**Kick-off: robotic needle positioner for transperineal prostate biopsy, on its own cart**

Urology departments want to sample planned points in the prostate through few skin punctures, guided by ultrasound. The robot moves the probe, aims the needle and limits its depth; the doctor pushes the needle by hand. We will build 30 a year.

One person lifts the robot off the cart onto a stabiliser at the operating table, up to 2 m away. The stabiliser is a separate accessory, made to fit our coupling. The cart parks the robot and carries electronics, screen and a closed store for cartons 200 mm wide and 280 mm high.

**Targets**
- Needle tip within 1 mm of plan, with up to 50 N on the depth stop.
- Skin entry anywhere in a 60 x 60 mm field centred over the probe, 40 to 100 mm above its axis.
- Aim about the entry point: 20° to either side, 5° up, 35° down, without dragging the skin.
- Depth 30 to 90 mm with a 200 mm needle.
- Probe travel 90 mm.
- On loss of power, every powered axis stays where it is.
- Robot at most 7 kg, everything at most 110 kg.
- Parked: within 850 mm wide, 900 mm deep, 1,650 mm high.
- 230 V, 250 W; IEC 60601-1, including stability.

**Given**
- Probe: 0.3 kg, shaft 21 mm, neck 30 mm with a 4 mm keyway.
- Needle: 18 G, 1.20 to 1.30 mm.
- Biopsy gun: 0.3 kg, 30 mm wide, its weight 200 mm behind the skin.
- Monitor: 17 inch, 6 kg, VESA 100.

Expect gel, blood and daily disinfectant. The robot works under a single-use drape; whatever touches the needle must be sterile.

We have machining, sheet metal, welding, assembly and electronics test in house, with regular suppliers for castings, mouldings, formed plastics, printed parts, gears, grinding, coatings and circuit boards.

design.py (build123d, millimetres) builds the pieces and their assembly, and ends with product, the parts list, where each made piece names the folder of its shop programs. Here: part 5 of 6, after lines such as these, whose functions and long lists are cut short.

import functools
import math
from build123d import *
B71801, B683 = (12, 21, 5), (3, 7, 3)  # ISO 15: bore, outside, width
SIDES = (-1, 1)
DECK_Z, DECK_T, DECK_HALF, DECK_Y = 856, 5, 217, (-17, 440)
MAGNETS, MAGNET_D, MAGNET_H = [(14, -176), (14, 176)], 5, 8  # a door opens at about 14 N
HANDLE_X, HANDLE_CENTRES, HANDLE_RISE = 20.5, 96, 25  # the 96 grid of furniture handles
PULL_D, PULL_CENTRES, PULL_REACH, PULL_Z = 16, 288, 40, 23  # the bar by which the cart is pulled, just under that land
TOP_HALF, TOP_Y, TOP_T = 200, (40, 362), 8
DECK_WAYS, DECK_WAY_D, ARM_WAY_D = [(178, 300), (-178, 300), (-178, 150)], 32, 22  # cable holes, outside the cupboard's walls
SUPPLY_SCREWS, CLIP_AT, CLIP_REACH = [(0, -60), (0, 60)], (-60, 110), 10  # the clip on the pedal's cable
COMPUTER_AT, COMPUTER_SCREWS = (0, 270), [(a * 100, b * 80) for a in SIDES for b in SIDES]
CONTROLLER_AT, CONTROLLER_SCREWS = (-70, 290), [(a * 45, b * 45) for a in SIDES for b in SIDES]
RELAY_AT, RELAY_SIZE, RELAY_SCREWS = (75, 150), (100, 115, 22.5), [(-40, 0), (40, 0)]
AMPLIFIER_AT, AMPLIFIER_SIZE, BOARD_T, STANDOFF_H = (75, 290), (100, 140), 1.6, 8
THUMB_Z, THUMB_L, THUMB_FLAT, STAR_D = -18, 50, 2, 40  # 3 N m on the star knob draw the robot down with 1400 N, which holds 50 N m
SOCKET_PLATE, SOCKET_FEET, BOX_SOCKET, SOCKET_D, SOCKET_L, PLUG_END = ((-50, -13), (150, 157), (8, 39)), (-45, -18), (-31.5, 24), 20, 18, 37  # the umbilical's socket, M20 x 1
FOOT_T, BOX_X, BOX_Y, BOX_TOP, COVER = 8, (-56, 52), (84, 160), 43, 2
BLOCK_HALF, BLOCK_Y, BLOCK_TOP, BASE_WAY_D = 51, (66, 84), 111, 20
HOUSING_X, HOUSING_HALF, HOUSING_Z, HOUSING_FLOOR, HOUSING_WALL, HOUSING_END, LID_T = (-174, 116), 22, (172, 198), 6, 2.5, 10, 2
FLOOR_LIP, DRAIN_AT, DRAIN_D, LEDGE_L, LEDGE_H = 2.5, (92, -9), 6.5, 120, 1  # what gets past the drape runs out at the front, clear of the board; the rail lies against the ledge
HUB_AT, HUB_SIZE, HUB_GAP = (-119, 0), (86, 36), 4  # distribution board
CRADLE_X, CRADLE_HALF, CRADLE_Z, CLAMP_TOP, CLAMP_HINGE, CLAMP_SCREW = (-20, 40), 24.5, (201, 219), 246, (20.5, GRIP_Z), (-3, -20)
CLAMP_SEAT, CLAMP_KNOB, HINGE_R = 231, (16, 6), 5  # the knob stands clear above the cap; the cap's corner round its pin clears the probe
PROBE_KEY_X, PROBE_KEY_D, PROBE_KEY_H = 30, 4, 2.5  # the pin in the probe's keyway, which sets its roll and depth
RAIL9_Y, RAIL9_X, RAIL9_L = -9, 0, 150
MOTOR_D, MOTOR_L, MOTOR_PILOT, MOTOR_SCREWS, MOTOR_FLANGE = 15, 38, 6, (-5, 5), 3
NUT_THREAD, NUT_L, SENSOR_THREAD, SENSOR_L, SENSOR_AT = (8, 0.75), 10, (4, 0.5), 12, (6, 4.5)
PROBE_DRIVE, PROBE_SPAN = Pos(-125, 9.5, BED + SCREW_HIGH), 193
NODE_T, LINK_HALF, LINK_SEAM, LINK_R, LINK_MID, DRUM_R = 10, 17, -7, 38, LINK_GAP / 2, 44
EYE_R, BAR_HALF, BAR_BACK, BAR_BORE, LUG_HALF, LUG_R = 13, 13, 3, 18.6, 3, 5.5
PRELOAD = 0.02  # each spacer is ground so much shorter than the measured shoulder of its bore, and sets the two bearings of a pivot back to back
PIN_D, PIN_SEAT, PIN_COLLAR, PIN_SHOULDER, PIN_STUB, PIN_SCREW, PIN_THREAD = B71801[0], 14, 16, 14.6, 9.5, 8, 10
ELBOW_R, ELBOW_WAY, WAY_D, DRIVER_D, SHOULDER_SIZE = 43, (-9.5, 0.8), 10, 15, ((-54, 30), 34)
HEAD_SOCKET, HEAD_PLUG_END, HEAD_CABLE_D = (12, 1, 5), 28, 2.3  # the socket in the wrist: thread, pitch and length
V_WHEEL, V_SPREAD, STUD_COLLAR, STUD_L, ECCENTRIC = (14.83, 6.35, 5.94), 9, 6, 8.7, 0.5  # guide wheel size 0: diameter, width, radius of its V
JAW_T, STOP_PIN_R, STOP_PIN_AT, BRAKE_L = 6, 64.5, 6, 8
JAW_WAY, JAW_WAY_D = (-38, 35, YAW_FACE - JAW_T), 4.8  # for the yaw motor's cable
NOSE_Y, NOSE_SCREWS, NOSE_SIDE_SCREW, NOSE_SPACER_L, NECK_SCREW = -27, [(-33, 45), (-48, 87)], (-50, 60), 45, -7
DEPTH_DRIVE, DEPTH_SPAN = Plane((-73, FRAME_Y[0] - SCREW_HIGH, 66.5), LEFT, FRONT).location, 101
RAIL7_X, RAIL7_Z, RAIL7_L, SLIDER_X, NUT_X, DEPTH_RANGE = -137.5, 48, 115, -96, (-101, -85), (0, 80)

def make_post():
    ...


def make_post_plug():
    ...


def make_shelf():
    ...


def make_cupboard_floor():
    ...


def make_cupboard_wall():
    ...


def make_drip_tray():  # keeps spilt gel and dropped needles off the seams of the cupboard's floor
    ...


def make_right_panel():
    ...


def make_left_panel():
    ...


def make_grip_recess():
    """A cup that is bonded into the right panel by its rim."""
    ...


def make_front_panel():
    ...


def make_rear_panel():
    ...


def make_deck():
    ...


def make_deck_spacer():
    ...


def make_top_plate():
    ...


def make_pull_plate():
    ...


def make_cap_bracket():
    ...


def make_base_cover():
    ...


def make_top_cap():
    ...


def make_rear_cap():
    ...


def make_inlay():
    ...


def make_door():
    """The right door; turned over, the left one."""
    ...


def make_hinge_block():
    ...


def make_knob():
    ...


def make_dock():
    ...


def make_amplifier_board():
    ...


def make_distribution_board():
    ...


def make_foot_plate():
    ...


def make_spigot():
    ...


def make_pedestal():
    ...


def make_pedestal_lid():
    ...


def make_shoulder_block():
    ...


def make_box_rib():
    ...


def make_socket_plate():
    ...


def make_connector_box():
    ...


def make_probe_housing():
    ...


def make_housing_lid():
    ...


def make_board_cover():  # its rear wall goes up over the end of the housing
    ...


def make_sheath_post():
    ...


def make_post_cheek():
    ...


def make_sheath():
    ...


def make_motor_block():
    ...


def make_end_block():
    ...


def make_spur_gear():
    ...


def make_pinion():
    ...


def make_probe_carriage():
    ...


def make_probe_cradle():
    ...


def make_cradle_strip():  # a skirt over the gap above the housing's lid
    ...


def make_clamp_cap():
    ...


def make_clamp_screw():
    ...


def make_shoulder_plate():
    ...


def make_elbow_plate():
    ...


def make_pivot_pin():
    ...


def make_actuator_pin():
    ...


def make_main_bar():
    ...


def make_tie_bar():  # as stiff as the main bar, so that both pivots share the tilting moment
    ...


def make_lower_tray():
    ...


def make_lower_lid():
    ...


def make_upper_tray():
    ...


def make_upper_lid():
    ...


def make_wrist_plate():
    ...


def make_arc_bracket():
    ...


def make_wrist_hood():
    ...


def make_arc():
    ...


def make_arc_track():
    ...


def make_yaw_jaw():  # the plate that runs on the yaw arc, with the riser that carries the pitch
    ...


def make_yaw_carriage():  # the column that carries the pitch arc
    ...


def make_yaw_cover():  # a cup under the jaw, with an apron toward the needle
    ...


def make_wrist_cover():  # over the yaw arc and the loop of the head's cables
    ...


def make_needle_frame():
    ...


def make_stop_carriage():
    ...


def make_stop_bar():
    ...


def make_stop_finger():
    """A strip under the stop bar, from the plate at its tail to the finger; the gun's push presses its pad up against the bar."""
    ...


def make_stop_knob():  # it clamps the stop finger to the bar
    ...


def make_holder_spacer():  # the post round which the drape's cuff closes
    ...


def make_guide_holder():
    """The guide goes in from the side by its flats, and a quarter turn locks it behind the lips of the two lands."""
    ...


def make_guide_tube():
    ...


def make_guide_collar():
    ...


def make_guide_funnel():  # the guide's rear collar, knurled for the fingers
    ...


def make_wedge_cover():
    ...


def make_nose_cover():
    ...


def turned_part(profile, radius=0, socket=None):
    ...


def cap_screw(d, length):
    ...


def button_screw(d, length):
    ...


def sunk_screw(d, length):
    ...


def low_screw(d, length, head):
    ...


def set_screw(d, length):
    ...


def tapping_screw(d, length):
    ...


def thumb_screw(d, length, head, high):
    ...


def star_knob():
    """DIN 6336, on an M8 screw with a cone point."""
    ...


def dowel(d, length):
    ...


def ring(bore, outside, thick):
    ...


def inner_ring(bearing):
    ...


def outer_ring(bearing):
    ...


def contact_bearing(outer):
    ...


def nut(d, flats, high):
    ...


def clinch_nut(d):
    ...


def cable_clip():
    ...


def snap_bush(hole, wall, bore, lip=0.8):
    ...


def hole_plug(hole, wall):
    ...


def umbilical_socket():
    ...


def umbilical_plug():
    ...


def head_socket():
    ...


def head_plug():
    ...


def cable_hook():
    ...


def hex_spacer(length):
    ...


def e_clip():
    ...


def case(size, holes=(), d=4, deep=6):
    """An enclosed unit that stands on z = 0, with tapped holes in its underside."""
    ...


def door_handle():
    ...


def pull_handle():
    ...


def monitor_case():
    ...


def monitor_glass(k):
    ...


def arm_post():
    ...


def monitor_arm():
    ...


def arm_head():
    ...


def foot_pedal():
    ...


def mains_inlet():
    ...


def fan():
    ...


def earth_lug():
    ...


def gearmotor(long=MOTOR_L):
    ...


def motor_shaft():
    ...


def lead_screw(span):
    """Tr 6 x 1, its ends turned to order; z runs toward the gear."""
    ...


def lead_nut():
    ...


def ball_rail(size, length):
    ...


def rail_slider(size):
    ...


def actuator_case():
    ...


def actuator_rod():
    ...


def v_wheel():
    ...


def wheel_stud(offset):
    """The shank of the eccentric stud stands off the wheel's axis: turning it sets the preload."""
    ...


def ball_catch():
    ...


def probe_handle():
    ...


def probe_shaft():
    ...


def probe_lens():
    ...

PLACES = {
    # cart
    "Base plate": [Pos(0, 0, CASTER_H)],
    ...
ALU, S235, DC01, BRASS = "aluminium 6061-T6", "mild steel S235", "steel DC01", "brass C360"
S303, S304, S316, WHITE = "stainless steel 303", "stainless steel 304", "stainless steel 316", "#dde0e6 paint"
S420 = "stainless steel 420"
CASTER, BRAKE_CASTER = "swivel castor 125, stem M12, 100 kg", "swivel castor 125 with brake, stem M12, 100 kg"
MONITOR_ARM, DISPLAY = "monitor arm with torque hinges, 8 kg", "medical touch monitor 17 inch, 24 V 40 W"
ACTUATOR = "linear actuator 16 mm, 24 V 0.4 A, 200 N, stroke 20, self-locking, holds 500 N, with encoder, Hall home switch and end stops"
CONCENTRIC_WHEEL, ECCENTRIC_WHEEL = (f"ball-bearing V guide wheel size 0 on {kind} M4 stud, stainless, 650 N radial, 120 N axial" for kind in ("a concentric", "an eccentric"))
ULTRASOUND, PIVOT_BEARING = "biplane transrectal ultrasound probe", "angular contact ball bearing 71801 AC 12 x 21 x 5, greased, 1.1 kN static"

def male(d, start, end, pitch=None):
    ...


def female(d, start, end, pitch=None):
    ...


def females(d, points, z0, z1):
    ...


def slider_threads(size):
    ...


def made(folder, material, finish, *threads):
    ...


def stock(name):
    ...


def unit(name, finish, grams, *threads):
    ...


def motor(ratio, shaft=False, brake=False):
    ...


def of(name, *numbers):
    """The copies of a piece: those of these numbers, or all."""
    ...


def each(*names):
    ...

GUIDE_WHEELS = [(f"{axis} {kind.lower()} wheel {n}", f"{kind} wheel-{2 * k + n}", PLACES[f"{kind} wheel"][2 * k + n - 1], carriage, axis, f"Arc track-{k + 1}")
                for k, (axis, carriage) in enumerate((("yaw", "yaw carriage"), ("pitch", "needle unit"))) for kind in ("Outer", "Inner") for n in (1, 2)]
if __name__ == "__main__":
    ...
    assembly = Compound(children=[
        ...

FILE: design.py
        *[at * piece for piece in [cable_clip()] for at in PLACES["Cable clip"]],  # Cable clip
        *[at * piece for piece in [button_screw(4, 10)] for at in PLACES["Clip screw"]],  # Clip screw
        *[at * piece for piece in [earth_lug()] for at in PLACES["Earth lug"]],  # Earth lug
        *[at * piece for piece in [button_screw(4, 10)] for at in PLACES["Earth screw"]],  # Earth screw
        *[at * piece for piece in [nut(4, 7, 3.2)] for at in PLACES["Earth nut"]],  # Earth nut
        *[at * piece for piece in [button_screw(4, 8)] for at in PLACES["Top earth screw"]],  # Top earth screw
        *[at * piece for piece in [make_shelf()] for at in PLACES["Shelf"]],  # Shelf
        *[at * piece for piece in [button_screw(4, 10)] for at in PLACES["Shelf screw"]],  # Shelf screw
        *[at * piece for piece in [make_cupboard_wall()] for at in PLACES["Cupboard wall"]],  # Cupboard wall
        *[at * piece for piece in [make_cupboard_floor()] for at in PLACES["Cupboard floor"]],  # Cupboard floor
        *[at * piece for piece in [button_screw(4, 12)] for at in PLACES["Cupboard screw"]],  # Cupboard screw
        *[at * piece for piece in [make_drip_tray()] for at in PLACES["Drip tray"]],  # Drip tray
        *[at * piece for piece in [case((240, 200, 80), COMPUTER_SCREWS, deep=8)] for at in PLACES["Computer"]],  # Computer
        *[at * piece for piece in [button_screw(4, 8)] for at in PLACES["Computer screw"]],  # Computer screw
        *[at * piece for piece in [case((120, 160, 36), CONTROLLER_SCREWS, deep=8)] for at in PLACES["Controller"]],  # Controller
        *[at * piece for piece in [button_screw(4, 8)] for at in PLACES["Controller screw"]],  # Controller screw
        *[at * piece for piece in [case(RELAY_SIZE, RELAY_SCREWS, deep=8)] for at in PLACES["Safety relay"]],  # Safety relay
        *[at * piece for piece in [button_screw(4, 8)] for at in PLACES["Relay screw"]],  # Relay screw
        *[at * piece for piece in [ring(3, 4.2, STANDOFF_H)] for at in PLACES["Standoff"]],  # Standoff
        *[at * piece for piece in [make_amplifier_board()] for at in PLACES["Amplifier board"]],  # Amplifier board
        *[at * piece for piece in [button_screw(3, 6)] for at in PLACES["Amplifier screw"]],  # Amplifier screw
        *[at * piece for piece in [make_right_panel()] for at in PLACES["Right panel"]],  # Right panel
        *[at * piece for piece in [make_left_panel()] for at in PLACES["Left panel"]],  # Left panel
        *[at * piece for piece in [make_front_panel()] for at in PLACES["Front panel"]],  # Front panel
        *[at * piece for piece in [clinch_nut(4)] for at in PLACES["Panel nut"]],  # Panel nut
        *[at * piece for piece in [sunk_screw(4, 25)] for at in PLACES["Front panel screw"]],  # Front panel screw
        *[at * piece for piece in [make_grip_recess()] for at in PLACES["Grip recess"]],  # Grip recess
        *[at * piece for piece in [make_base_cover()] for at in PLACES["Base cover"]],  # Base cover
        *[at * piece for piece in [button_screw(4, 12)] for at in PLACES["Well screw"]],  # Well screw
        *[at * piece for piece in [button_screw(4, 12)] for at in PLACES["Skirt screw"]],  # Skirt screw
        *[at * piece for piece in [make_post()] for at in PLACES["Post"]],  # Post
        *[at * piece for piece in [make_post_plug()] for at in PLACES["Post plug"]],  # Post plug
        *[at * piece for piece in [cap_screw(8, 25)] for at in PLACES["Post screw"]],  # Post screw
        *[at * piece for piece in [make_deck()] for at in PLACES["Deck"]],  # Deck
        *[at * piece for piece in [snap_bush(DECK_WAY_D, DECK_T, 26)] for at in PLACES["Deck bush"]],  # Deck bush
        *[at * piece for piece in [snap_bush(DECK_WAY_D, DECK_T, 13)] for at in PLACES["Deck cable clamp"]],  # Deck cable clamp
        *[at * piece for piece in [cap_screw(8, 20)] for at in PLACES["Deck screw"]],  # Deck screw
        *[at * piece for piece in [make_pull_plate()] for at in PLACES["Pull plate"]],  # Pull plate
        *[at * piece for piece in [pull_handle()] for at in PLACES["Pull handle"]],  # Pull handle
        *[at * piece for piece in [button_screw(6, 12)] for at in PLACES["Pull screw"]],  # Pull screw
        *[at * piece for piece in [make_deck_spacer()] for at in PLACES["Deck spacer"]],  # Deck spacer
        *[at * piece for piece in [cap_screw(6, 16)] for at in PLACES["Spacer screw"]],  # Spacer screw
        *[at * piece for piece in [make_cap_bracket()] for at in PLACES["Cap bracket"]],  # Cap bracket
        *[at * piece for piece in [clinch_nut(6)] for at in PLACES["Rear cap nut"]],  # Rear cap nut
        *[at * piece for piece in [clinch_nut(4)] for at in PLACES["Small cap nut"]],  # Small cap nut
        *[at * piece for piece in [button_screw(4, 8)] for at in PLACES["Cap bracket screw"]],  # Cap bracket screw
        *[at * piece for piece in [make_top_plate()] for at in PLACES["Top plate"]],  # Top plate
        *[at * piece for piece in [snap_bush(ARM_WAY_D, TOP_T, 18)] for at in PLACES["Arm bush"]],  # Arm bush
        *[at * piece for piece in [sunk_screw(6, 20)] for at in PLACES["Top plate screw"]],  # Top plate screw
        *[at * piece for piece in [make_top_cap()] for at in PLACES["Top cap"]],  # Top cap
        *[at * piece for piece in [make_rear_cap()] for at in PLACES["Rear cap"]],  # Rear cap
        *[at * piece for piece in [ring(6, 12, 1.5)] for at in PLACES["Rear cap seal"]],  # Rear cap seal
        *[at * piece for piece in [button_screw(6, 12)] for at in PLACES["Rear cap screw"]],  # Rear cap screw
        *[at * piece for piece in [ring(4, 8, 1.5)] for at in PLACES["Small cap seal"]],  # Small cap seal
        *[at * piece for piece in [button_screw(4, 10)] for at in PLACES["Small cap screw"]],  # Small cap screw
        *[at * piece for piece in [make_inlay()] for at in PLACES["Inlay"]],  # Inlay
        *[at * piece for piece in [make_dock()] for at in PLACES["Dock"]],  # Dock
        *[at * piece for piece in [cap_screw(6, 25)] for at in PLACES["Dock screw"]],  # Dock screw
        *[at * piece for piece in [star_knob()] for at in PLACES["Dock thumb screw"]],  # Dock thumb screw
        *[at * piece for piece in [arm_post()] for at in PLACES["Arm post"]],  # Arm post
        *[at * piece for piece in [monitor_arm()] for at in PLACES["Monitor arm"]],  # Monitor arm
        *[at * piece for piece in [arm_head()] for at in PLACES["Arm head"]],  # Arm head
        *[at * piece for piece in [button_screw(6, 16)] for at in PLACES["Arm screw"]],  # Arm screw
        *[at * piece for piece in [monitor_case()] for at in PLACES["Monitor"]],  # Monitor
        *[at * piece for piece in [monitor_glass(0)] for at in PLACES["Screen"]],  # Screen
        *[at * piece for piece in [monitor_glass(1)] for at in PLACES["Camera window"]],  # Camera window
        *[at * piece for piece in [monitor_glass(2)] for at in PLACES["Key strip"]],  # Key strip
        *[at * piece for piece in [ring(4, 7, 8)] for at in PLACES["VESA insert"]],  # VESA insert
        *[at * piece for piece in [button_screw(4, 10)] for at in PLACES["VESA screw"]],  # VESA screw
        *[at * piece for piece in [make_door()] for at in PLACES["Door"]],  # Door
        *[at * piece for piece in [door_handle()] for at in PLACES["Door handle"]],  # Door handle
        *[at * piece for piece in [button_screw(4, 20)] for at in PLACES["Handle screw"]],  # Handle screw
        *[at * piece for piece in [turned_part([(0, 0), (MAGNET_D / 2, 0), (MAGNET_D / 2, MAGNET_H), (0, MAGNET_H)])] for at in PLACES["Door magnet"]],  # Door magnet
        *[at * piece for piece in [dowel(3, 30)] for at in PLACES["Hinge pin"]],  # Hinge pin
        *[at * piece for piece in [make_hinge_block()] for at in PLACES["Hinge block"]],  # Hinge block
        *[at * piece for piece in [button_screw(3, 8)] for at in PLACES["Hinge screw"]],  # Hinge screw
        *[at * piece for piece in [make_knob()] for at in PLACES["Knob"]],  # Knob
        *[at * piece for piece in [button_screw(6, 16)] for at in PLACES["Knob screw"]],  # Knob screw
        *[at * piece for piece in [make_rear_panel()] for at in PLACES["Rear panel"]],  # Rear panel
        *[at * piece for piece in [button_screw(4, 12)] for at in PLACES["Rear panel screw"]],  # Rear panel screw
        *[at * piece for piece in [mains_inlet()] for at in PLACES["Mains inlet"]],  # Mains inlet
        *[at * piece for piece in [button_screw(3, 10)] for at in PLACES["Inlet screw"]],  # Inlet screw
        *[at * piece for piece in [nut(3, 5.5, 4)] for at in PLACES["Inlet nut"]],  # Inlet nut
        *[at * piece for piece in [fan()] for at in PLACES["Fan"]],  # Fan
        *[at * piece for piece in [button_screw(4, 35)] for at in PLACES["Fan screw"]],  # Fan screw
        *[at * piece for piece in [nut(4, 7, 5)] for at in PLACES["Fan nut"]],  # Fan nut
        *[at * piece for piece in [turned_part([(0, -18), (4.8, -18), (4.8, -9), (6, -9), (6, 0), (8, 0), (8, 2), (4.8, 2), (4.8, 14), (4, 14), (4, 5), (0, 5)])] for at in PLACES["Video socket"]],  # Video socket
        *[at * piece for piece in [nut(12, 16, 3)] for at in PLACES["Video nut"]],  # Video nut
        *[at * piece for piece in [turned_part([(0, -42), (10, -42), (10, -12), (11, -12), (11, 0), (15, 0), (15, 6), (9, 6), (9, 14), (20, 14), (20, 22), (12, 27), (0, 27)])] for at in PLACES["Stop button"]],  # Stop button
        *[at * piece for piece in [turned_part([(0, -42), (10, -42), (10, -12), (11, -12), (11, 0), (14.5, 0), (14.5, 8), (11, 9), (0, 9)])] for at in PLACES["Reset button"]],  # Reset button
        *[at * piece for piece in [nut(22, 28, 5)] for at in PLACES["Stop nut"]],  # Stop nut
        *[at * piece for piece in [umbilical_socket()] for at in PLACES["Umbilical socket"]],  # Umbilical socket
        *[at * piece for piece in [nut(SOCKET_D, 23, 3)] for at in PLACES["Socket nut"]],  # Socket nut
        *[at * piece for piece in [umbilical_plug()] for at in PLACES["Umbilical plug"]],  # Umbilical plug
        *[at * piece for piece in [cable_hook()] for at in PLACES["Cable hook"]],  # Cable hook
        *[at * piece for piece in [button_screw(6, 16)] for at in PLACES["Hook screw"]],  # Hook screw
        *[at * piece for piece in [foot_pedal()] for at in PLACES["Pedal"]],  # Pedal
        *[at * piece for piece in [make_foot_plate()] for at in PLACES["Foot plate"]],  # Foot plate
        *[at * piece for piece in [make_spigot()] for at in PLACES["Spigot"]],  # Spigot
        *[at * piece for piece in [sunk_screw(4, 12)] for at in PLACES["Spigot screw"]],  # Spigot screw
        *[at * piece for piece in [dowel(6, 12)] for at in PLACES["Key pin"]],  # Key pin
        *[at * piece for piece in [dowel(4, 12)] for at in PLACES["Foot dowel"]],  # Foot dowel
        *[at * piece for piece in [make_pedestal()] for at in PLACES["Pedestal"]],  # Pedestal
        *[at * piece for piece in [make_shoulder_block()] for at in PLACES["Shoulder block"]],  # Shoulder block
        *[at * piece for piece in [turned_part([(9, 1), (11.5, 1), (11.5, 0), (BASE_WAY_D / 2, 0), (BASE_WAY_D / 2, -24), (9, -24)])] for at in PLACES["Base bush"]],  # Base bush
        *[at * piece for piece in [sunk_screw(5, 16)] for at in PLACES["Foot screw"]],  # Foot screw
        *[at * piece for piece in [make_box_rib()] for at in PLACES["Box rib"]],  # Box rib
        *[at * piece for piece in [make_socket_plate()] for at in PLACES["Socket plate"]],  # Socket plate

        *[at * piece for piece in [sunk_screw(3, 16)] for at in PLACES["Rib screw"]],  # Rib screw
        *[at * piece for piece in [make_connector_box()] for at in PLACES["Connector box"]],  # Connector box
        *[at * piece for piece in [sunk_screw(3, 8)] for at in PLACES["Box screw"]],  # Box screw
        *[at * piece for piece in [make_pedestal_lid()] for at in PLACES["Pedestal lid"]],  # Pedestal lid
        *[at * piece for piece in [button_screw(3, 6)] for at in PLACES["Pedestal lid screw"]],  # Pedestal lid screw
        *[at * piece for piece in [turned_part([(0, -18), (5, -18), (5, -9), (6, -9), (6, 0), (8, 0), (7.5, 4), (6, 4), (5.5, 7), (3, 8.5), (0, 8.5)])] for at in PLACES["Jog button"]],  # Jog button
        *[at * piece for piece in [nut(12, 14, 2)] for at in PLACES["Jog nut"]],  # Jog nut
        *[at * piece for piece in [dowel(4, 10)] for at in PLACES["Housing dowel"]],  # Housing dowel
        *[at * piece for piece in [make_probe_housing()] for at in PLACES["Probe housing"]],  # Probe housing
        *[at * piece for piece in [sunk_screw(4, 12)] for at in PLACES["Housing screw"]],  # Housing screw
        *[at * piece for piece in [snap_bush(WAY_D, HOUSING_FLOOR, 8, FLOOR_LIP)] for at in PLACES["Floor bush"]],  # Floor bush
        *[at * piece for piece in [ball_rail(9, RAIL9_L)] for at in PLACES["Probe rail"]],  # Probe rail
        *[at * piece for piece in [rail_slider(9)] for at in PLACES["Probe slider"]],  # Probe slider
        *[at * piece for piece in [cap_screw(3, 8)] for at in PLACES["Probe rail screw"]],  # Probe rail screw
        *[at * piece for piece in [make_motor_block()] for at in PLACES["Motor block"]],  # Motor block
        *[at * piece for piece in [make_end_block()] for at in PLACES["End block"]],  # End block
        *[at * piece for piece in [cap_screw(3, 8)] for at in PLACES["Block screw"]],  # Block screw
        *[at * piece for piece in [inner_ring(B683)] for at in PLACES["Screw bearing inner"]],  # Screw bearing inner
        *[at * piece for piece in [outer_ring(B683)] for at in PLACES["Screw bearing outer"]],  # Screw bearing outer
        *[at * piece for piece in [lead_screw(PROBE_SPAN)] for at in PLACES["Probe lead screw"]],  # Probe lead screw
        *[at * piece for piece in [lead_nut()] for at in PLACES["Probe nut"]],  # Probe nut
        *[at * piece for piece in [gearmotor()] for at in PLACES["Probe motor"]],  # Probe motor
        *[at * piece for piece in [motor_shaft()] for at in PLACES["Probe motor shaft"]],  # Probe motor shaft
        *[at * piece for piece in [sunk_screw(2, 6)] for at in PLACES["Motor screw"]],  # Motor screw
        *[at * piece for piece in [make_spur_gear()] for at in PLACES["Spur gear"]],  # Spur gear
        *[at * piece for piece in [set_screw(2, 3)] for at in PLACES["Set screw"]],  # Set screw
        *[at * piece for piece in [turned_part([(0, 0), (2, 0), (2, SENSOR_L), (0, SENSOR_L)])] for at in PLACES["Home switch"]],  # Home switch
        *[at * piece for piece in [nut(4, 6, 2)] for at in PLACES["Switch nut"]],  # Switch nut
        *[at * piece for piece in [make_probe_carriage()] for at in PLACES["Probe carriage"]],  # Probe carriage
        *[at * piece for piece in [cap_screw(3, 8)] for at in PLACES["Carriage screw"]],  # Carriage screw
        *[at * piece for piece in [make_housing_lid()] for at in PLACES["Housing lid"]],  # Housing lid
        *[at * piece for piece in [sunk_screw(2, 6)] for at in PLACES["Lid screw"]],  # Lid screw
        *[at * piece for piece in [ring(3.2, 6, HUB_GAP)] for at in PLACES["Board spacer"]],  # Board spacer
        *[at * piece for piece in [make_distribution_board()] for at in PLACES["Distribution board"]],  # Distribution board
        *[at * piece for piece in [button_screw(3, 10)] for at in PLACES["Board screw"]],  # Board screw
        *[at * piece for piece in [make_board_cover()] for at in PLACES["Board cover"]],  # Board cover
        *[at * piece for piece in [cap_screw(3, 8)] for at in PLACES["Board cover screw"]],  # Board cover screw
        *[at * piece for piece in [sunk_screw(3, 8)] for at in PLACES["End screw"]],  # End screw
        *[at * piece for piece in [dowel(3, 10)] for at in PLACES["Post dowel"]],  # Post dowel
        *[at * piece for piece in [make_sheath_post()] for at in PLACES["Sheath post"]],  # Sheath post
        *[at * piece for piece in [cap_screw(4, 20)] for at in PLACES["Sheath post screw"]],  # Sheath post screw
        *[at * piece for piece in [make_post_cheek()] for at in PLACES["Post cheek"]],  # Post cheek
        *[at * piece for piece in [sunk_screw(2, 6)] for at in PLACES["Cheek screw"]],  # Cheek screw
        *[at * piece for piece in [make_sheath()] for at in PLACES["Sheath"]],  # Sheath
        *[at * piece for piece in [thumb_screw(4, 10, 9, 4)] for at in PLACES["Sheath screw"]],  # Sheath screw
        *[at * piece for piece in [make_probe_cradle()] for at in PLACES["Probe cradle"]],  # Probe cradle
        *[at * piece for piece in [cap_screw(3, 8)] for at in PLACES["Cradle screw"]],  # Cradle screw
        *[at * piece for piece in [dowel(3, 10)] for at in PLACES["Cradle dowel"]],  # Cradle dowel
        *[at * piece for piece in [dowel(PROBE_KEY_D, 10)] for at in PLACES["Probe key"]],  # Probe key
        *[at * piece for piece in [make_cradle_strip()] for at in PLACES["Cradle strip"]],  # Cradle strip
        *[at * piece for piece in [sunk_screw(2, 6)] for at in PLACES["Strip screw"]],  # Strip screw
        *[at * piece for piece in [make_clamp_cap()] for at in PLACES["Clamp cap"]],  # Clamp cap
        *[at * piece for piece in [dowel(3, 20)] for at in PLACES["Clamp pin"]],  # Clamp pin
        *[at * piece for piece in [turned_part([(2, -4), (2.5, -4), (2.5, 0), (2, 0)])] for at in PLACES["Clamp insert"]],  # Clamp insert
        *[at * piece for piece in [make_clamp_screw()] for at in PLACES["Clamp screw"]],  # Clamp screw
        *[at * piece for piece in [probe_handle()] for at in PLACES["Probe handle"]],  # Probe handle
        *[at * piece for piece in [probe_shaft()] for at in PLACES["Probe shaft"]],  # Probe shaft
        *[at * piece for piece in [probe_lens()] for at in PLACES["Probe lens"]],  # Probe lens
        *[at * piece for piece in [make_shoulder_plate()] for at in PLACES["Shoulder plate"]],  # Shoulder plate
        *[at * piece for piece in [dowel(5, 20)] for at in PLACES["Shoulder dowel"]],  # Shoulder dowel
        *[at * piece for piece in [cap_screw(5, 25)] for at in PLACES["Shoulder screw"]],  # Shoulder screw
        *[at * piece for piece in [make_elbow_plate()] for at in PLACES["Elbow plate"]],  # Elbow plate
        *[at * piece for piece in [make_wrist_plate()] for at in PLACES["Wrist plate"]],  # Wrist plate
        *[at * piece for piece in [snap_bush(WAY_D, NODE_T, 8.4)] for at in PLACES["Link bush"]],  # Link bush
        *[at * piece for piece in [head_socket()] for at in PLACES["Head socket"]],  # Head socket
        *[at * piece for piece in [head_plug()] for at in PLACES["Head plug"]],  # Head plug
        *[at * piece for piece in [make_pivot_pin()] for at in PLACES["Pivot pin"]],  # Pivot pin
        *[at * piece for piece in [contact_bearing(False)] for at in PLACES["Pivot bearing inner"]],  # Pivot bearing inner
        *[at * piece for piece in [contact_bearing(True)] for at in PLACES["Pivot bearing outer"]],  # Pivot bearing outer
        *[at * piece for piece in [ring(PIN_D + 0.1, PIN_SHOULDER, 2 * (BAR_HALF - B71801[2]) - PRELOAD)] for at in PLACES["Pivot spacer"]],  # Pivot spacer
        *[at * piece for piece in [low_screw(PIN_SCREW, 8, 14)] for at in PLACES["Pivot screw"]],  # Pivot screw
        *[at * piece for piece in [make_main_bar()] for at in PLACES["Main bar"]],  # Main bar
        *[at * piece for piece in [make_tie_bar()] for at in PLACES["Tie bar"]],  # Tie bar
        *[at * piece for piece in [make_actuator_pin()] for at in PLACES["Actuator pin"]],  # Actuator pin
        *[at * piece for piece in [e_clip()] for at in PLACES["Actuator clip"]],  # Actuator clip
        *[at * piece for piece in [actuator_case()] for at in PLACES["Actuator"]],  # Actuator
        *[at * piece for piece in [actuator_rod()] for at in PLACES["Actuator rod"]],  # Actuator rod
        *[at * piece for piece in [dowel(4, 14)] for at in PLACES["Rod pin"]],  # Rod pin
        *[at * piece for piece in [make_lower_tray()] for at in PLACES["Lower tray"]],  # Lower tray
        *[at * piece for piece in [make_lower_lid()] for at in PLACES["Lower lid"]],  # Lower lid
        *[at * piece for piece in [make_upper_tray()] for at in PLACES["Upper tray"]],  # Upper tray
        *[at * piece for piece in [make_upper_lid()] for at in PLACES["Upper lid"]],  # Upper lid
        *[at * piece for piece in [sunk_screw(3, 10)] for at in PLACES["Link tray screw"]],  # Link tray screw
        *[at * piece for piece in [sunk_screw(3, 12)] for at in PLACES["Link lid screw"]],  # Link lid screw
        *[at * piece for piece in [hole_plug(DRIVER_D, COVER)] for at in PLACES["Hole plug"]],  # Hole plug
        *[at * piece for piece in [make_wrist_hood()] for at in PLACES["Wrist hood"]],  # Wrist hood
        *[at * piece for piece in [sunk_screw(3, 20)] for at in PLACES["Hood screw"]],  # Hood screw
        *[at * piece for piece in [make_arc_bracket()] for at in PLACES["Arc bracket"]],  # Arc bracket
        *[at * piece for piece in [dowel(4, 16)] for at in PLACES["Bracket dowel"]],  # Bracket dowel
        *[at * piece for piece in [cap_screw(4, 12)] for at in PLACES["Bracket screw"]],  # Bracket screw
        *[at * piece for piece in [make_arc()] for at in PLACES["Arc"]],  # Arc
        *[at * piece for piece in [make_arc_track()] for at in PLACES["Arc track"]],  # Arc track
        *[at * piece for piece in [dowel(4, 16)] for at in PLACES["Arc dowel"]],  # Arc dowel
        *[at * piece for piece in [cap_screw(4, 16)] for at in PLACES["Yaw arc screw"]],  # Yaw arc screw
        *[at * piece for piece in [cap_screw(4, 16)] for at in PLACES["Pitch arc screw"]],  # Pitch arc screw
        *[at * piece for piece in [v_wheel()] for at in PLACES["Outer wheel"]],  # Outer wheel
        *[at * piece for piece in [wheel_stud(0)] for at in PLACES["Outer stud"]],  # Outer stud
        *[at * piece for piece in [v_wheel()] for at in PLACES["Inner wheel"]],  # Inner wheel
        *[at * piece for piece in [wheel_stud(ECCENTRIC)] for at in PLACES["Inner stud"]],  # Inner stud
        *[at * piece for piece in [nut(4, 7, 2)] for at in PLACES["Stud nut"]],  # Stud nut
        *[at * piece for piece in [dowel(3, 10)] for at in PLACES["Stop pin"]],  # Stop pin
        *[at * piece for piece in [make_yaw_carriage()] for at in PLACES["Yaw carriage"]],  # Yaw carriage
        *[at * piece for piece in [make_yaw_jaw()] for at in PLACES["Yaw jaw"]],  # Yaw jaw
        *[at * piece for piece in [cap_screw(4, 12)] for at in PLACES["Yaw jaw screw"]],  # Yaw jaw screw
        *[at * piece for piece in [dowel(3, 16)] for at in PLACES["Jaw dowel"]],  # Jaw dowel
        *[at * piece for piece in [gearmotor(MOTOR_L + BRAKE_L)] for at in PLACES["Arc motor"]],  # Arc motor
        *[at * piece for piece in [motor_shaft()] for at in PLACES["Arc motor shaft"]],  # Arc motor shaft
        *[at * piece for piece in [make_pinion()] for at in PLACES["Pinion"]],  # Pinion
        *[at * piece for piece in [make_yaw_cover()] for at in PLACES["Yaw cover"]],  # Yaw cover
        *[at * piece for piece in [sunk_screw(3, 10)] for at in PLACES["Yaw cover screw"]],  # Yaw cover screw
        *[at * piece for piece in [sunk_screw(2, 8)] for at in PLACES["Yaw side screw"]],  # Yaw side screw
        *[at * piece for piece in [make_wrist_cover()] for at in PLACES["Wrist cover"]],  # Wrist cover
        *[at * piece for piece in [sunk_screw(3, 10)] for at in PLACES["Wrist cover screw"]],  # Wrist cover screw
        *[at * piece for piece in [make_needle_frame()] for at in PLACES["Needle frame"]],  # Needle frame
        *[at * piece for piece in [snap_bush(JAW_WAY_D, JAW_T, 3.6)] for at in PLACES["Jaw bush"]],  # Jaw bush
        *[at * piece for piece in [snap_bush(WAY_D, JAW_T, 8.4)] for at in PLACES["Frame bush"]],  # Frame bush
        *[at * piece for piece in [ball_rail(7, RAIL7_L)] for at in PLACES["Depth rail"]],  # Depth rail
        *[at * piece for piece in [rail_slider(7)] for at in PLACES["Depth slider"]],  # Depth slider
        *[at * piece for piece in [cap_screw(2, 6)] for at in PLACES["Depth rail screw"]],  # Depth rail screw
        *[at * piece for piece in [lead_screw(DEPTH_SPAN)] for at in PLACES["Depth lead screw"]],  # Depth lead screw
        *[at * piece for piece in [lead_nut()] for at in PLACES["Depth nut"]],  # Depth nut
        *[at * piece for piece in [gearmotor()] for at in PLACES["Depth motor"]],  # Depth motor
        *[at * piece for piece in [motor_shaft()] for at in PLACES["Depth motor shaft"]],  # Depth motor shaft
        *[at * piece for piece in [make_stop_carriage()] for at in PLACES["Stop carriage"]],  # Stop carriage
        *[at * piece for piece in [cap_screw(2, 10)] for at in PLACES["Stop carriage screw"]],  # Stop carriage screw
        *[at * piece for piece in [make_stop_bar()] for at in PLACES["Stop bar"]],  # Stop bar
        *[at * piece for piece in [make_stop_finger()] for at in PLACES["Stop finger"]],  # Stop finger
        *[at * piece for piece in [sunk_screw(3, 12)] for at in PLACES["Stop bar screw"]],  # Stop bar screw
        *[at * piece for piece in [dowel(3, 10)] for at in PLACES["Stop dowel"]],  # Stop dowel
        *[at * piece for piece in [make_stop_knob()] for at in PLACES["Stop knob"]],  # Stop knob
        *[at * piece for piece in [make_holder_spacer()] for at in PLACES["Holder spacer"]],  # Holder spacer
        *[at * piece for piece in [sunk_screw(4, 12)] for at in PLACES["Holder spacer screw"]],  # Holder spacer screw
        *[at * piece for piece in [make_guide_holder()] for at in PLACES["Guide holder"]],  # Guide holder
        *[at * piece for piece in [dowel(3, 30)] for at in PLACES["Holder dowel"]],  # Holder dowel
        *[at * piece for piece in [thumb_screw(4, 16, 12, 8)] for at in PLACES["Holder screw"]],  # Holder screw
        *[at * piece for piece in [ball_catch()] for at in PLACES["Ball catch"]],  # Ball catch
        *[at * piece for piece in [make_guide_tube()] for at in PLACES["Guide tube"]],  # Guide tube
        *[at * piece for piece in [make_guide_collar()] for at in PLACES["Guide collar"]],  # Guide collar
        *[at * piece for piece in [make_guide_funnel()] for at in PLACES["Guide funnel"]],  # Guide funnel
        *[at * piece for piece in [make_wedge_cover()] for at in PLACES["Wedge cover"]],  # Wedge cover
        *[at * piece for piece in [sunk_screw(3, 8)] for at in PLACES["Wedge screw"]],  # Wedge screw
        *[at * piece for piece in [sunk_screw(2, 20)] for at in PLACES["Neck screw"]],  # Neck screw
        *[at * piece for piece in [make_nose_cover()] for at in PLACES["Nose cover"]],  # Nose cover
        *[at * piece for piece in [tapping_screw(2.9, 13)] for at in PLACES["Nose screw"]],  # Nose screw
        *[at * piece for piece in [hex_spacer(NOSE_SPACER_L)] for at in PLACES["Nose spacer"]],  # Nose spacer
        *[at * piece for piece in [sunk_screw(3, 10)] for at in PLACES["Nose side screw"]],  # Nose side screw
    ])

    product = {
        "name": "Prostate biopsy robot on its cart",
        "yearly": 30,
        "pieces": {
            "Base plate": made("base_plate", S235, "grey paint"),
            "Caster stem": unit(CASTER, "zinc steel", 150, male(12, (0, 0, 4), (0, 0, 30))),
            "Caster fork": unit(CASTER, "chrome", 260),
            "Caster hub": unit(CASTER, "grey plastic", 140),
            "Caster tyre": unit(CASTER, "black rubber", 220),
            "Brake caster stem": unit(BRAKE_CASTER, "zinc steel", 150, male(12, (0, 0, 4), (0, 0, 30))),
            "Brake caster fork": unit(BRAKE_CASTER, "chrome", 380),
            "Brake caster hub": unit(BRAKE_CASTER, "grey plastic", 140),
            "Brake caster tyre": unit(BRAKE_CASTER, "black rubber", 220),
            "Caster nut": stock("ISO7040 M12"),
            "Front upright": made("front_upright", S235, "zinc steel"),
            "Rear upright": made("rear_upright", S235, "zinc steel"),
            "Upright screw": stock("ISO4762 M8x25"),
            "Transformer": unit("potted toroidal medical isolation transformer 115/230 V 300 VA with thermal fuse", "black plastic", 3600),
            "Transformer bolt": stock("ISO4762 M8x80"),
            "Power supply": unit("enclosed medical power supply 100-240 V to 24 V 150 W", "aluminium", 600, *females(4, SUPPLY_SCREWS, 0, 6)),
            "Supply screw": stock("ISO4762 M4x16"),
            "Counterweight": made("counterweight", S235, "grey paint"),
            "Weight screw": stock("ISO4762 M8x25"),
            "Cable clip": unit("nylon P-clip, cable clamp for 5", "black plastic", 1),
            "Clip screw": stock("ISO7380 M4x10"),
            "Earth lug": unit("toothed locking ring terminal M4 for 2.5 mm2", "brass", 1),
            "Earth screw": stock("ISO7380 M4x10"),
            "Earth nut": stock("ISO4032 M4"),
            "Top earth screw": stock("ISO7380 M4x8"),
            "Shelf": made("shelf", DC01, "light grey paint"),
            "Shelf screw": stock("ISO7380 M4x10"),
            "Cupboard wall": made("cupboard_wall", "ABS", "#dde0e6 plastic"),
            "Cupboard floor": made("cupboard_floor", DC01, "light grey paint"),
            "Cupboard screw": stock("ISO7380 M4x12"),
            "Drip tray": made("drip_tray", "ABS", "#dde0e6 plastic"),
            "Computer": unit("industrial computer with frame grabber 100-240 V 100 W", "dark grey paint", 4200, *females(4, COMPUTER_SCREWS, 0, 8)),
            "Computer screw": stock("ISO7380 M4x8"),
            "Controller": unit("six-axis motion controller 24 V 8 W with 5 V encoder supply", "dark grey paint", 700, *females(4, CONTROLLER_SCREWS, 0, 8)),
            "Controller screw": stock("ISO7380 M4x8"),
            "Safety relay": unit("two-channel safety relay with monitored reset, 24 V 2 W, contacts 24 V 6 A", "yellow plastic", 190, *females(4, RELAY_SCREWS, 0, 8)),
            "Relay screw": stock("ISO7380 M4x8"),
            "Standoff": stock("STANDOFF M3x8"),
            "Amplifier board": made("amplifier_board", "FR4", "green plastic"),
            "Amplifier screw": stock("ISO7380 M3x6"),
            "Right panel": made("right_panel", DC01, WHITE),
            "Left panel": made("left_panel", DC01, WHITE),
            "Front panel": made("front_panel", DC01, WHITE),
            "Panel nut": stock("CLINCH M4"),
            "Front panel screw": stock("ISO10642 M4x25"),
            "Grip recess": made("grip_recess", "PA12", WHITE),
            "Base cover": made("base_cover", "ABS", "#f2f3f5 plastic"),
            "Well screw": stock("ISO7380 M4x12"),
            "Skirt screw": stock("ISO7380 M4x12"),
            "Post": made("post", S304, "stainless steel"),
            "Post plug": made("post_plug", S303, "stainless steel"),
            "Post screw": stock("ISO4762 M8x25"),
            "Deck": made("deck", ALU, WHITE),
            "Deck bush": unit("snap-in nylon grommet for a 32 hole", "black plastic", 2),
            "Deck cable clamp": unit("snap-in strain-relief grommet and cable clamp for a 32 hole", "black plastic", 5),
            "Deck screw": stock("ISO4762 M8x20"),
            "Pull plate": made("pull_plate", DC01, WHITE),
            "Pull handle": unit("round bow handle 16, 288 centres, 1000 N", "aluminium", 190, *females(6, [(s * PULL_CENTRES / 2, 0) for s in SIDES], 0, 14)),
            "Pull screw": stock("ISO7380 M6x12"),
            "Deck spacer": made("deck_spacer", ALU, "aluminium"),
            "Spacer screw": stock("ISO4762 M6x16"),
            "Cap bracket": made("cap_bracket", DC01, "zinc steel"),
            "Rear cap nut": stock("CLINCH M6"),
            "Small cap nut": stock("CLINCH M4"),
            "Cap bracket screw": stock("ISO7380 M4x8"),
            "Top plate": made("top_plate", ALU, "aluminium"),
            "Arm bush": unit("snap-in nylon grommet for a 22 hole, 8 long", "black plastic", 1),
            "Top plate screw": stock("ISO10642 M6x20"),
            "Top cap": made("top_cap", "ABS", "#dde0e6 plastic"),
            "Rear cap": made("rear_cap", "ABS", "#dde0e6 plastic"),
            "Rear cap seal": {**unit("sealing washer 6 x 12 x 1.5", "grey rubber", 0.15), "material": "rubber EPDM"},
            "Rear cap screw": stock("ISO7380 M6x12"),
            "Small cap seal": {**unit("sealing washer 4 x 8 x 1.5", "grey rubber", 0.07), "material": "rubber EPDM"},
            "Small cap screw": stock("ISO7380 M4x10"),
            "Inlay": made("inlay", "ABS", "grey plastic"),
            "Dock": made("dock", ALU, "#b9bdc5 paint"),
            "Dock screw": stock("ISO4762 M6x25"),
            "Dock thumb screw": unit("star knob DIN 6336 40 on a stainless screw M8x50 with cone point", "light grey plastic", 45, male(8, (0, 0, 0), (0, 0, 3 - THUMB_L))),
            "Arm post": unit(MONITOR_ARM, "dark grey paint", 250),
            "Monitor arm": unit(MONITOR_ARM, "#a9abae paint", 1700),
            "Arm head": unit(MONITOR_ARM, "dark grey paint", 300),
            "Arm screw": stock("ISO7380 M6x16"),
            "Monitor": unit(DISPLAY, "#c9cdd6 plastic", 5200),
            "Screen": unit(DISPLAY, "#1e1f21 plastic", 800),
            "Camera window": unit(DISPLAY, "black plastic", 3),
            "Key strip": unit(DISPLAY, "black plastic", 15),
            "VESA insert": unit(DISPLAY, "brass", 2, female(4, (0, 0, 8), (0, 0, 0))),
            "VESA screw": stock("ISO7380 M4x10"),
            "Door": made("door", "ABS", "#d5d8df plastic"),
            "Door handle": unit("bow handle, 96 centres", "stainless steel", 45, *females(4, [(s * HANDLE_CENTRES / 2, 0) for s in SIDES], 0, 6)),
            "Handle screw": stock("ISO7380 M4x20"),
            "Door magnet": stock("MAGNET 5x8"),
            "Hinge pin": unit("half-length grooved pin ISO 8741 3 x 30", "stainless steel", 1.7),
            "Hinge block": made("hinge_block", ALU, "aluminium"),
            "Hinge screw": stock("ISO7380 M3x8"),
            "Knob": made("knob", "acetal (POM)", "#dde0e6 plastic"),
            "Knob screw": stock("ISO7380 M6x16"),
            "Rear panel": made("rear_panel", DC01, WHITE),
            "Rear panel screw": stock("ISO7380 M4x12"),
            "Mains inlet": unit("IEC C14 medical filter inlet 250 V 4 A with two-pole switch and fuses", "black plastic", 110),
            "Inlet screw": stock("ISO7380 M3x10"),
            "Inlet nut": stock("ISO10511 M3"),
            "Fan": unit("fan 80 x 25, 24 V 2 W", "black plastic", 90),
            "Fan screw": stock("ISO7380 M4x35"),
            "Fan nut": stock("ISO10511 M4"),
            "Video socket": unit("BNC bulkhead socket 75 ohm", "chrome", 14, male(12, (0, 0, 0), (0, 0, -9), 1)),
            "Video nut": unit("panel nut M12 x 1", "chrome", 2, female(12, (0, 0, 0), (0, 0, 3), 1)),
            "Stop button": unit("latching emergency stop switch, 22 mm, 2 NC, 24 V 3 A", "red plastic", 50, male(22, (0, 0, 0), (0, 0, -12), 1)),
            "Reset button": unit("push switch, 22 mm, 1 NO, 24 V 3 A", "blue plastic", 25, male(22, (0, 0, 0), (0, 0, -12), 1)),
            "Stop nut": unit("panel nut M22 x 1", "black plastic", 2, female(22, (0, 0, 0), (0, 0, 5), 1)),
            "Umbilical socket": unit("keyed 37-pin push-pull panel socket M20 x 1, 2 A a pin", "chrome", 28, male(SOCKET_D, (0, 0, 0), (0, 0, -12), 1)),
            "Socket nut": unit("panel nut M20 x 1", "chrome", 4, female(SOCKET_D, (0, 0, 0), (0, 0, 3), 1)),
            "Umbilical plug": unit("keyed 37-pin push-pull cable plug with strain relief, 2 A a pin", "chrome", 40),
            "Cable hook": unit("round cable hook 50 x 54 with M6 bush", "light grey plastic", 45, female(6, (0, 0, 0), (0, 0, 16))),
            "Hook screw": stock("ISO7380 M6x16"),
            "Pedal": unit("sealed foot switch IPX8, 24 V 1 A", "#e4e6ea plastic", 220),
            "Foot plate": made("foot_plate", ALU, "aluminium"),
            "Spigot": made("spigot", S303, "stainless steel"),
            "Spigot screw": stock("ISO10642 M4x12"),
            "Key pin": stock("ISO2338 6x12"),
            "Foot dowel": stock("ISO2338 4x12"),
            "Pedestal": made("pedestal", ALU, WHITE),
            "Shoulder block": made("shoulder_block", ALU, WHITE),
            "Base bush": unit("flanged nylon bush 18 x 20 x 25", "black plastic", 1.8),
            "Foot screw": stock("ISO10642 M5x16"),
            "Box rib": made("box_rib", ALU, "aluminium"),
            "Socket plate": made("socket_plate", ALU, "aluminium"),
            "Rib screw": stock("ISO10642 M3x16"),
            "Connector box": made("connector_box", "PA12", WHITE),
            "Box screw": stock("ISO10642 M3x8"),
            "Pedestal lid": made("pedestal_lid", ALU, WHITE),
            "Pedestal lid screw": stock("ISO7380 M3x6"),
            "Jog button": unit("sealed push switch M12 x 0.75, 24 V 0.2 A", "light grey plastic", 6, male(12, (0, 0, 0), (0, 0, -9), 0.75)),
            "Jog nut": unit("panel nut M12 x 0.75", "chrome", 1, female(12, (0, 0, 0), (0, 0, 2), 0.75)),
            "Housing dowel": stock("ISO2338 4x10"),
            "Probe housing": made("probe_housing", ALU, WHITE),
            "Housing screw": stock("ISO10642 M4x12"),
            "Floor bush": unit("snap-in nylon grommet with raised collar for a 10 hole, 6 long", "black plastic", 0.3),
            "Probe rail": unit("miniature ball rail MGN9C, 150 long", "stainless steel", 57),
            "Probe slider": unit("miniature ball rail MGN9C, 150 long", "stainless steel", 16, *slider_threads(9)),
            "Probe rail screw": stock("ISO4762 M3x8"),
            "Motor block": made("motor_block", ALU, "aluminium"),
            "End block": made("end_block", ALU, "aluminium"),
            "Block screw": stock("ISO4762 M3x8"),
            "Screw bearing inner": stock("BEARING 683"),
            "Screw bearing outer": stock("BEARING 683"),
            "Probe lead screw": unit("lead screw set Tr6x1, 213 long, self-locking", "stainless steel", 38),
            "Probe nut": unit("lead screw set Tr6x1, 213 long, self-locking", "bronze", 3, male(8, (0, 0, 0), (0, 0, -NUT_L), 0.75)),
            "Probe motor": motor(6),
            "Probe motor shaft": motor(6, True),
            "Motor screw": stock("ISO10642 M2x6"),
            "Spur gear": made("spur_gear", BRASS, "brass"),
            "Set screw": stock("ISO4026 M2x3"),
            "Home switch": unit("inductive proximity switch M4 x 0.5, all metals at 1 mm, 5 V 10 mA", "stainless steel", 1, male(4, (0, 0, 0), (0, 0, SENSOR_L), 0.5)),
            "Switch nut": unit("lock nut M4 x 0.5", "stainless steel", 0.3, female(4, (0, 0, 0), (0, 0, 2), 0.5)),
            "Probe carriage": made("probe_carriage", ALU, "aluminium"),
            "Carriage screw": stock("ISO4762 M3x8"),
            "Housing lid": made("housing_lid", ALU, WHITE),
            "Lid screw": stock("ISO10642 M2x6"),
            "Board spacer": unit("nylon spacer 3.2 x 6 x 4", "white plastic", 0.1),
            "Distribution board": made("distribution_board", "FR4", "green plastic"),
            "Board screw": stock("ISO7380 M3x10"),
            "Board cover": made("board_cover", "PA12", WHITE),
            "Board cover screw": stock("ISO4762 M3x8"),
            "End screw": stock("ISO10642 M3x8"),
            "Post dowel": stock("ISO2338 3x10"),
            "Sheath post": made("sheath_post", ALU, WHITE),
            "Sheath post screw": stock("ISO4762 M4x20"),
            "Post cheek": made("post_cheek", ALU, WHITE),
            "Cheek screw": stock("ISO10642 M2x6"),
            "Sheath": made("sheath", "PP", "clear"),
            "Sheath screw": unit("knurled thumb screw M4x10 with nylon tip", "stainless steel", 3, male(4, (0, 0, 0), (0, 0, -10))),
            "Probe cradle": made("probe_cradle", ALU, WHITE),
            "Cradle screw": stock("ISO4762 M3x8"),
            "Cradle dowel": stock("ISO2338 3x10"),
            "Probe key": stock("ISO2338 4x10"),
            "Cradle strip": made("cradle_strip", ALU, WHITE),
            "Strip screw": stock("ISO10642 M2x6"),
            "Clamp cap": made("clamp_cap", "PA12", WHITE),
            "Clamp pin": stock("ISO2338 3x20"),
            "Clamp insert": {"bought": "INSERT M4x4", "finish": "brass"},
            "Clamp screw": made("clamp_screw", S303, "stainless steel", male(4, (0, 0, CRADLE_Z[1] - CLAMP_SEAT), (0, 0, CRADLE_Z[1] - CLAMP_SEAT - 6))),
            "Probe handle": unit(ULTRASOUND, "#9fb0d8 plastic", 140),
            "Probe shaft": unit(ULTRASOUND, "#d9dbd9 plastic", 130),
            "Probe lens": unit(ULTRASOUND, "#7f92c0 plastic", 20),
            "Shoulder plate": made("shoulder_plate", ALU, WHITE),
            "Shoulder dowel": stock("ISO2338 5x20"),
            "Shoulder screw": stock("ISO4762 M5x25"),
            "Elbow plate": made("elbow_plate", ALU, WHITE),
            "Wrist plate": made("wrist_plate", ALU, WHITE),
            "Link bush": unit("snap-in nylon grommet for a 10 hole, 10 long", "black plastic", 0.3),
            "Head socket": unit("keyed 30-pin push-pull socket M12 x 1, 1 A a pin", "chrome", 7, male(HEAD_SOCKET[0], (0, 0, 0), (0, 0, -HEAD_SOCKET[2]), HEAD_SOCKET[1])),
            "Head plug": unit("keyed 30-pin push-pull cable plug with strain relief, 1 A a pin", "chrome", 11),
            "Pivot pin": made("pivot_pin", S420, "stainless steel"),
            "Pivot bearing inner": unit(PIVOT_BEARING, "stainless steel", 3.2),
            "Pivot bearing outer": unit(PIVOT_BEARING, "stainless steel", 3.4),
            "Pivot spacer": unit("bearing spacer 12 x 14.6 x 16, ground to suit its bore, 0.02 under the measured shoulder", "stainless steel", 6.5),
            "Pivot screw": unit("ultra-low head socket screw M8x8", "stainless steel", 4, male(PIN_SCREW, (0, 0, 0), (0, 0, -8))),
            "Main bar": made("main_bar", ALU, "aluminium"),
            "Tie bar": made("tie_bar", ALU, "aluminium"),
            "Actuator pin": made("actuator_pin", S420, "stainless steel"),
            "Actuator clip": stock("DIN6799 3.2"),
            "Actuator": unit(ACTUATOR, "black anodised aluminium", 70),
            "Actuator rod": unit(ACTUATOR, "stainless steel", 18),
            "Rod pin": stock("ISO2338 4x14"),
            "Lower tray": made("lower_tray", "PA12", WHITE),
            "Lower lid": made("lower_lid", "PA12", WHITE),
            "Upper tray": made("upper_tray", "PA12", WHITE),
            "Upper lid": made("upper_lid", "PA12", WHITE),
            "Link tray screw": stock("ISO10642 M3x10"),
            "Link lid screw": stock("ISO10642 M3x12"),
            "Hole plug": unit("snap-in nylon blanking plug for a 15 hole", "white plastic", 0.3),
            "Wrist hood": made("wrist_hood", "PA12", WHITE),
            "Hood screw": stock("ISO10642 M3x20"),
            "Arc bracket": made("arc_bracket", ALU, WHITE),
            "Bracket dowel": stock("ISO2338 4x16"),
            "Bracket screw": stock("ISO4762 M4x12"),
            "Arc": made("arc", S303, "stainless steel"),
            "Arc track": made("arc_track", S420, "stainless steel"),
            "Arc dowel": stock("ISO2338 4x16"),
            "Yaw arc screw": stock("ISO4762 M4x16"),
            "Pitch arc screw": stock("ISO4762 M4x16"),
            "Outer wheel": unit(CONCENTRIC_WHEEL, "stainless steel", 5),
            "Outer stud": unit(CONCENTRIC_WHEEL, "stainless steel", 3, male(4, (0, 0, -5), (0, 0, -STUD_L))),
            "Inner wheel": unit(ECCENTRIC_WHEEL, "stainless steel", 5),
            "Inner stud": unit(ECCENTRIC_WHEEL, "stainless steel", 3, male(4, (0, ECCENTRIC, -5), (0, ECCENTRIC, -STUD_L))),
            "Stud nut": stock("ISO4035 M4"),
            "Stop pin": stock("ISO2338 3x10"),
            "Yaw carriage": made("yaw_carriage", ALU, "aluminium"),
            "Yaw jaw": made("yaw_jaw", ALU, "aluminium"),
            "Yaw jaw screw": stock("ISO4762 M4x12"),
            "Jaw dowel": stock("ISO2338 3x16"),
            "Arc motor": motor(246, brake=True),
            "Arc motor shaft": motor(246, True, brake=True),
            "Pinion": made("pinion", BRASS, "brass"),
            "Yaw cover": made("yaw_cover", "PA12", WHITE),
            "Yaw cover screw": stock("ISO10642 M3x10"),
            "Yaw side screw": stock("ISO10642 M2x8"),
            "Wrist cover": made("wrist_cover", "PA12", WHITE),
            "Wrist cover screw": stock("ISO10642 M3x10"),
            "Needle frame": made("needle_frame", ALU, "aluminium"),
            "Jaw bush": unit("snap-in nylon grommet for a 4.8 hole, 6 long", "black plastic", 0.1),
            "Frame bush": unit("snap-in nylon grommet for a 10 hole, 6 long", "black plastic", 0.2),
            "Depth rail": unit("miniature ball rail MGN7H, 115 long", "stainless steel", 25),
            "Depth slider": unit("miniature ball rail MGN7H, 115 long", "stainless steel", 15, *slider_threads(7)),
            "Depth rail screw": stock("ISO4762 M2x6"),
            "Depth lead screw": unit("lead screw set Tr6x1, 121 long, self-locking", "stainless steel", 21),
            "Depth nut": unit("lead screw set Tr6x1, 121 long, self-locking", "bronze", 3, male(8, (0, 0, 0), (0, 0, -NUT_L), 0.75)),
            "Depth motor": motor(6),
            "Depth motor shaft": motor(6, True),
            "Stop carriage": made("stop_carriage", ALU, "aluminium"),
            "Stop carriage screw": stock("ISO4762 M2x10"),
            "Stop bar": made("stop_bar", S303, "stainless steel"),
            "Stop finger": made("stop_finger", S303, "stainless steel"),
            "Stop bar screw": stock("ISO10642 M3x12"),
            "Stop dowel": stock("ISO2338 3x10"),
            "Stop knob": made("stop_knob", S303, "stainless steel", male(4, (0, 0, -1.5), (0, 0, -12), 0.7)),
            "Holder spacer": made("holder_spacer", S303, "stainless steel"),
            "Holder spacer screw": stock("ISO10642 M4x12"),
            "Guide holder": made("guide_holder", S303, "stainless steel"),
            "Holder dowel": stock("ISO2338 3x30"),
            "Holder screw": unit("knurled thumb screw M4x16", "stainless steel", 8, male(4, (0, 0, 0), (0, 0, -16))),
            "Ball catch": unit("spring ball plunger M3x6, 5 N, with locking patch", "stainless steel", 0.3, male(3, (0, 0, 0.5), (0, 0, 6))),
            "Guide tube": made("guide_tube", S316, "stainless steel"),
            "Guide collar": made("guide_collar", S316, "stainless steel"),
            "Guide funnel": made("guide_funnel", S316, "stainless steel"),
            "Wedge cover": made("wedge_cover", "PA12", WHITE),
            "Wedge screw": stock("ISO10642 M3x8"),
            "Neck screw": stock("ISO10642 M2x20"),
            "Nose cover": made("nose_cover", "PA12", WHITE),
            "Nose screw": stock("TAPPING 2.9x13"),
            "Nose spacer": unit("hexagon spacer M3 x 45, male and female", "aluminium", 3, male(3, (0, 0, 0), (0, 0, -5)), female(3, (0, 0, NOSE_SPACER_L), (0, 0, NOSE_SPACER_L - 8))),
            "Nose side screw": stock("ISO10642 M3x10"),
        },
        "bodies": {
            "frame": of("Base plate"),
            "fork 1": of("Caster fork", 1),
            "fork 2": of("Caster fork", 2),
            "wheel 1": of("Caster hub", 1) + of("Caster tyre", 1),
            "wheel 2": of("Caster hub", 2) + of("Caster tyre", 2),
            "fork 3": of("Brake caster fork", 1),
            "fork 4": of("Brake caster fork", 2),
            "wheel 3": of("Brake caster hub", 1) + of("Brake caster tyre", 1),
            "wheel 4": of("Brake caster hub", 2) + of("Brake caster tyre", 2),
            "monitor arm": each("Monitor arm"),
            "monitor": each("Arm head", "Monitor", "Screen", "Camera window", "Key strip", "VESA insert", "VESA screw"),
            "left door": of("Door", 1) + of("Door handle", 1) + of("Handle screw", 1, 2) + of("Door magnet", 1, 2) + of("Hinge pin", 1, 2),
            "right door": of("Door", 2) + of("Door handle", 2) + of("Handle screw", 3, 4) + of("Door magnet", 3, 4) + of("Hinge pin", 3, 4),
            "probe carriage": each("Probe slider", "Probe nut", "Probe carriage", "Carriage screw", "Probe cradle", "Cradle screw", "Cradle dowel", "Probe key", "Cradle strip", "Strip screw",
                "Clamp cap", "Clamp pin", "Clamp insert", "Clamp screw", "Probe handle", "Probe shaft", "Probe lens"),
            "needle unit": each("Needle frame", "Frame bush", "Depth rail", "Depth rail screw", "Depth motor", "Holder spacer", "Holder spacer screw", "Guide holder",
                "Holder dowel", "Holder screw", "Ball catch", "Guide tube", "Guide collar", "Guide funnel", "Wedge cover", "Wedge screw", "Neck screw", "Nose cover", "Nose screw", "Nose spacer", "Nose side screw") +
                of("Motor block", 2) + of("End block", 2) + of("Block screw", 5, 6, 7, 8) + of("Screw bearing outer", 3, 4) + of("Motor screw", 3, 4, 7, 8) +
                of("Home switch", 2, 4) + of("Switch nut", 2, 4) + of("Outer stud", 3, 4) + of("Inner stud", 3, 4) + of("Stud nut", 5, 6, 7, 8) + of("Stop pin", 2) + of("Arc motor", 2) +
                of("Cable clip", 3) + of("Clip screw", 3),
            "probe screw": each("Probe lead screw") + of("Screw bearing inner", 1, 2) + of("Spur gear", 1) + of("Set screw", 1),
            "depth screw": each("Depth lead screw") + of("Screw bearing inner", 3, 4) + of("Spur gear", 3) + of("Set screw", 3),
            "probe rotor": each("Probe motor shaft") + of("Spur gear", 2) + of("Set screw", 2),
            "yaw carriage": each("Pitch arc screw", "Yaw carriage", "Yaw jaw", "Yaw jaw screw", "Jaw dowel", "Jaw bush", "Yaw cover", "Yaw cover screw", "Yaw side screw") + of("Motor screw", 5, 6) +
                of("Home switch", 3) + of("Switch nut", 3) + of("Arc", 2) + of("Arc track", 2) + of("Arc dowel", 3, 4) + of("Outer stud", 1, 2) + of("Inner stud", 1, 2) +
                of("Stud nut", 1, 2, 3, 4) + of("Stop pin", 1) + of("Arc motor", 1) + of("Cable clip", 2) + of("Clip screw", 2),
            **{name: [wheel] for name, wheel, *_ in GUIDE_WHEELS},
            "depth rotor": each("Depth motor shaft") + of("Spur gear", 4) + of("Set screw", 4),
            "yaw rotor": of("Set screw", 5) + of("Arc motor shaft", 1) + of("Pinion", 1),
            "pitch rotor": of("Set screw", 6) + of("Arc motor shaft", 2) + of("Pinion", 2),
            "elbow": each("Elbow plate", "Link bush") + of("Pivot pin", 3, 4, 5, 6) + of("Pivot bearing inner", 5, 6, 7, 8, 9, 10, 11, 12) +
                of("Pivot spacer", 3, 4, 5, 6) + of("Pivot screw", 3, 4, 5, 6) + of("Actuator pin", 2) + of("Actuator clip", 2),

            "wrist": each("Wrist plate", "Wrist hood", "Hood screw", "Arc bracket", "Bracket dowel", "Bracket screw", "Yaw arc screw", "Head socket", "Head plug", "Wrist cover", "Wrist cover screw") + of("Pivot pin", 7, 8) +
                of("Pivot bearing inner", 13, 14, 15, 16) + of("Pivot spacer", 7, 8) + of("Pivot screw", 7, 8) + of("Arc", 1) + of("Arc track", 1) + of("Arc dowel", 1, 2),
            "lower link": each("Lower tray", "Lower lid") + of("Pivot bearing outer", 1, 2, 5, 6) + of("Main bar", 1) + of("Rod pin", 1) + of("Link tray screw", 1, 2) +
                of("Link lid screw", 1, 2),
            "lower tie": of("Pivot bearing outer", 3, 4, 7, 8) + of("Tie bar", 1),
            "upper link": each("Upper tray", "Upper lid", "Hole plug") + of("Pivot bearing outer", 9, 10, 13, 14) + of("Main bar", 2) + of("Rod pin", 2) + of("Link tray screw", 3, 4) +
                of("Link lid screw", 3, 4),
            "upper tie": of("Pivot bearing outer", 11, 12, 15, 16) + of("Tie bar", 2),
            "lower actuator": of("Actuator", 1),
            "upper actuator": of("Actuator", 2),
            "lower rod": of("Actuator rod", 1),
            "upper rod": of("Actuator rod", 2),
            "depth stop": each("Depth slider", "Depth nut", "Stop carriage", "Stop carriage screw", "Stop bar", "Stop finger", "Stop bar screw", "Stop dowel", "Stop knob"),
        },
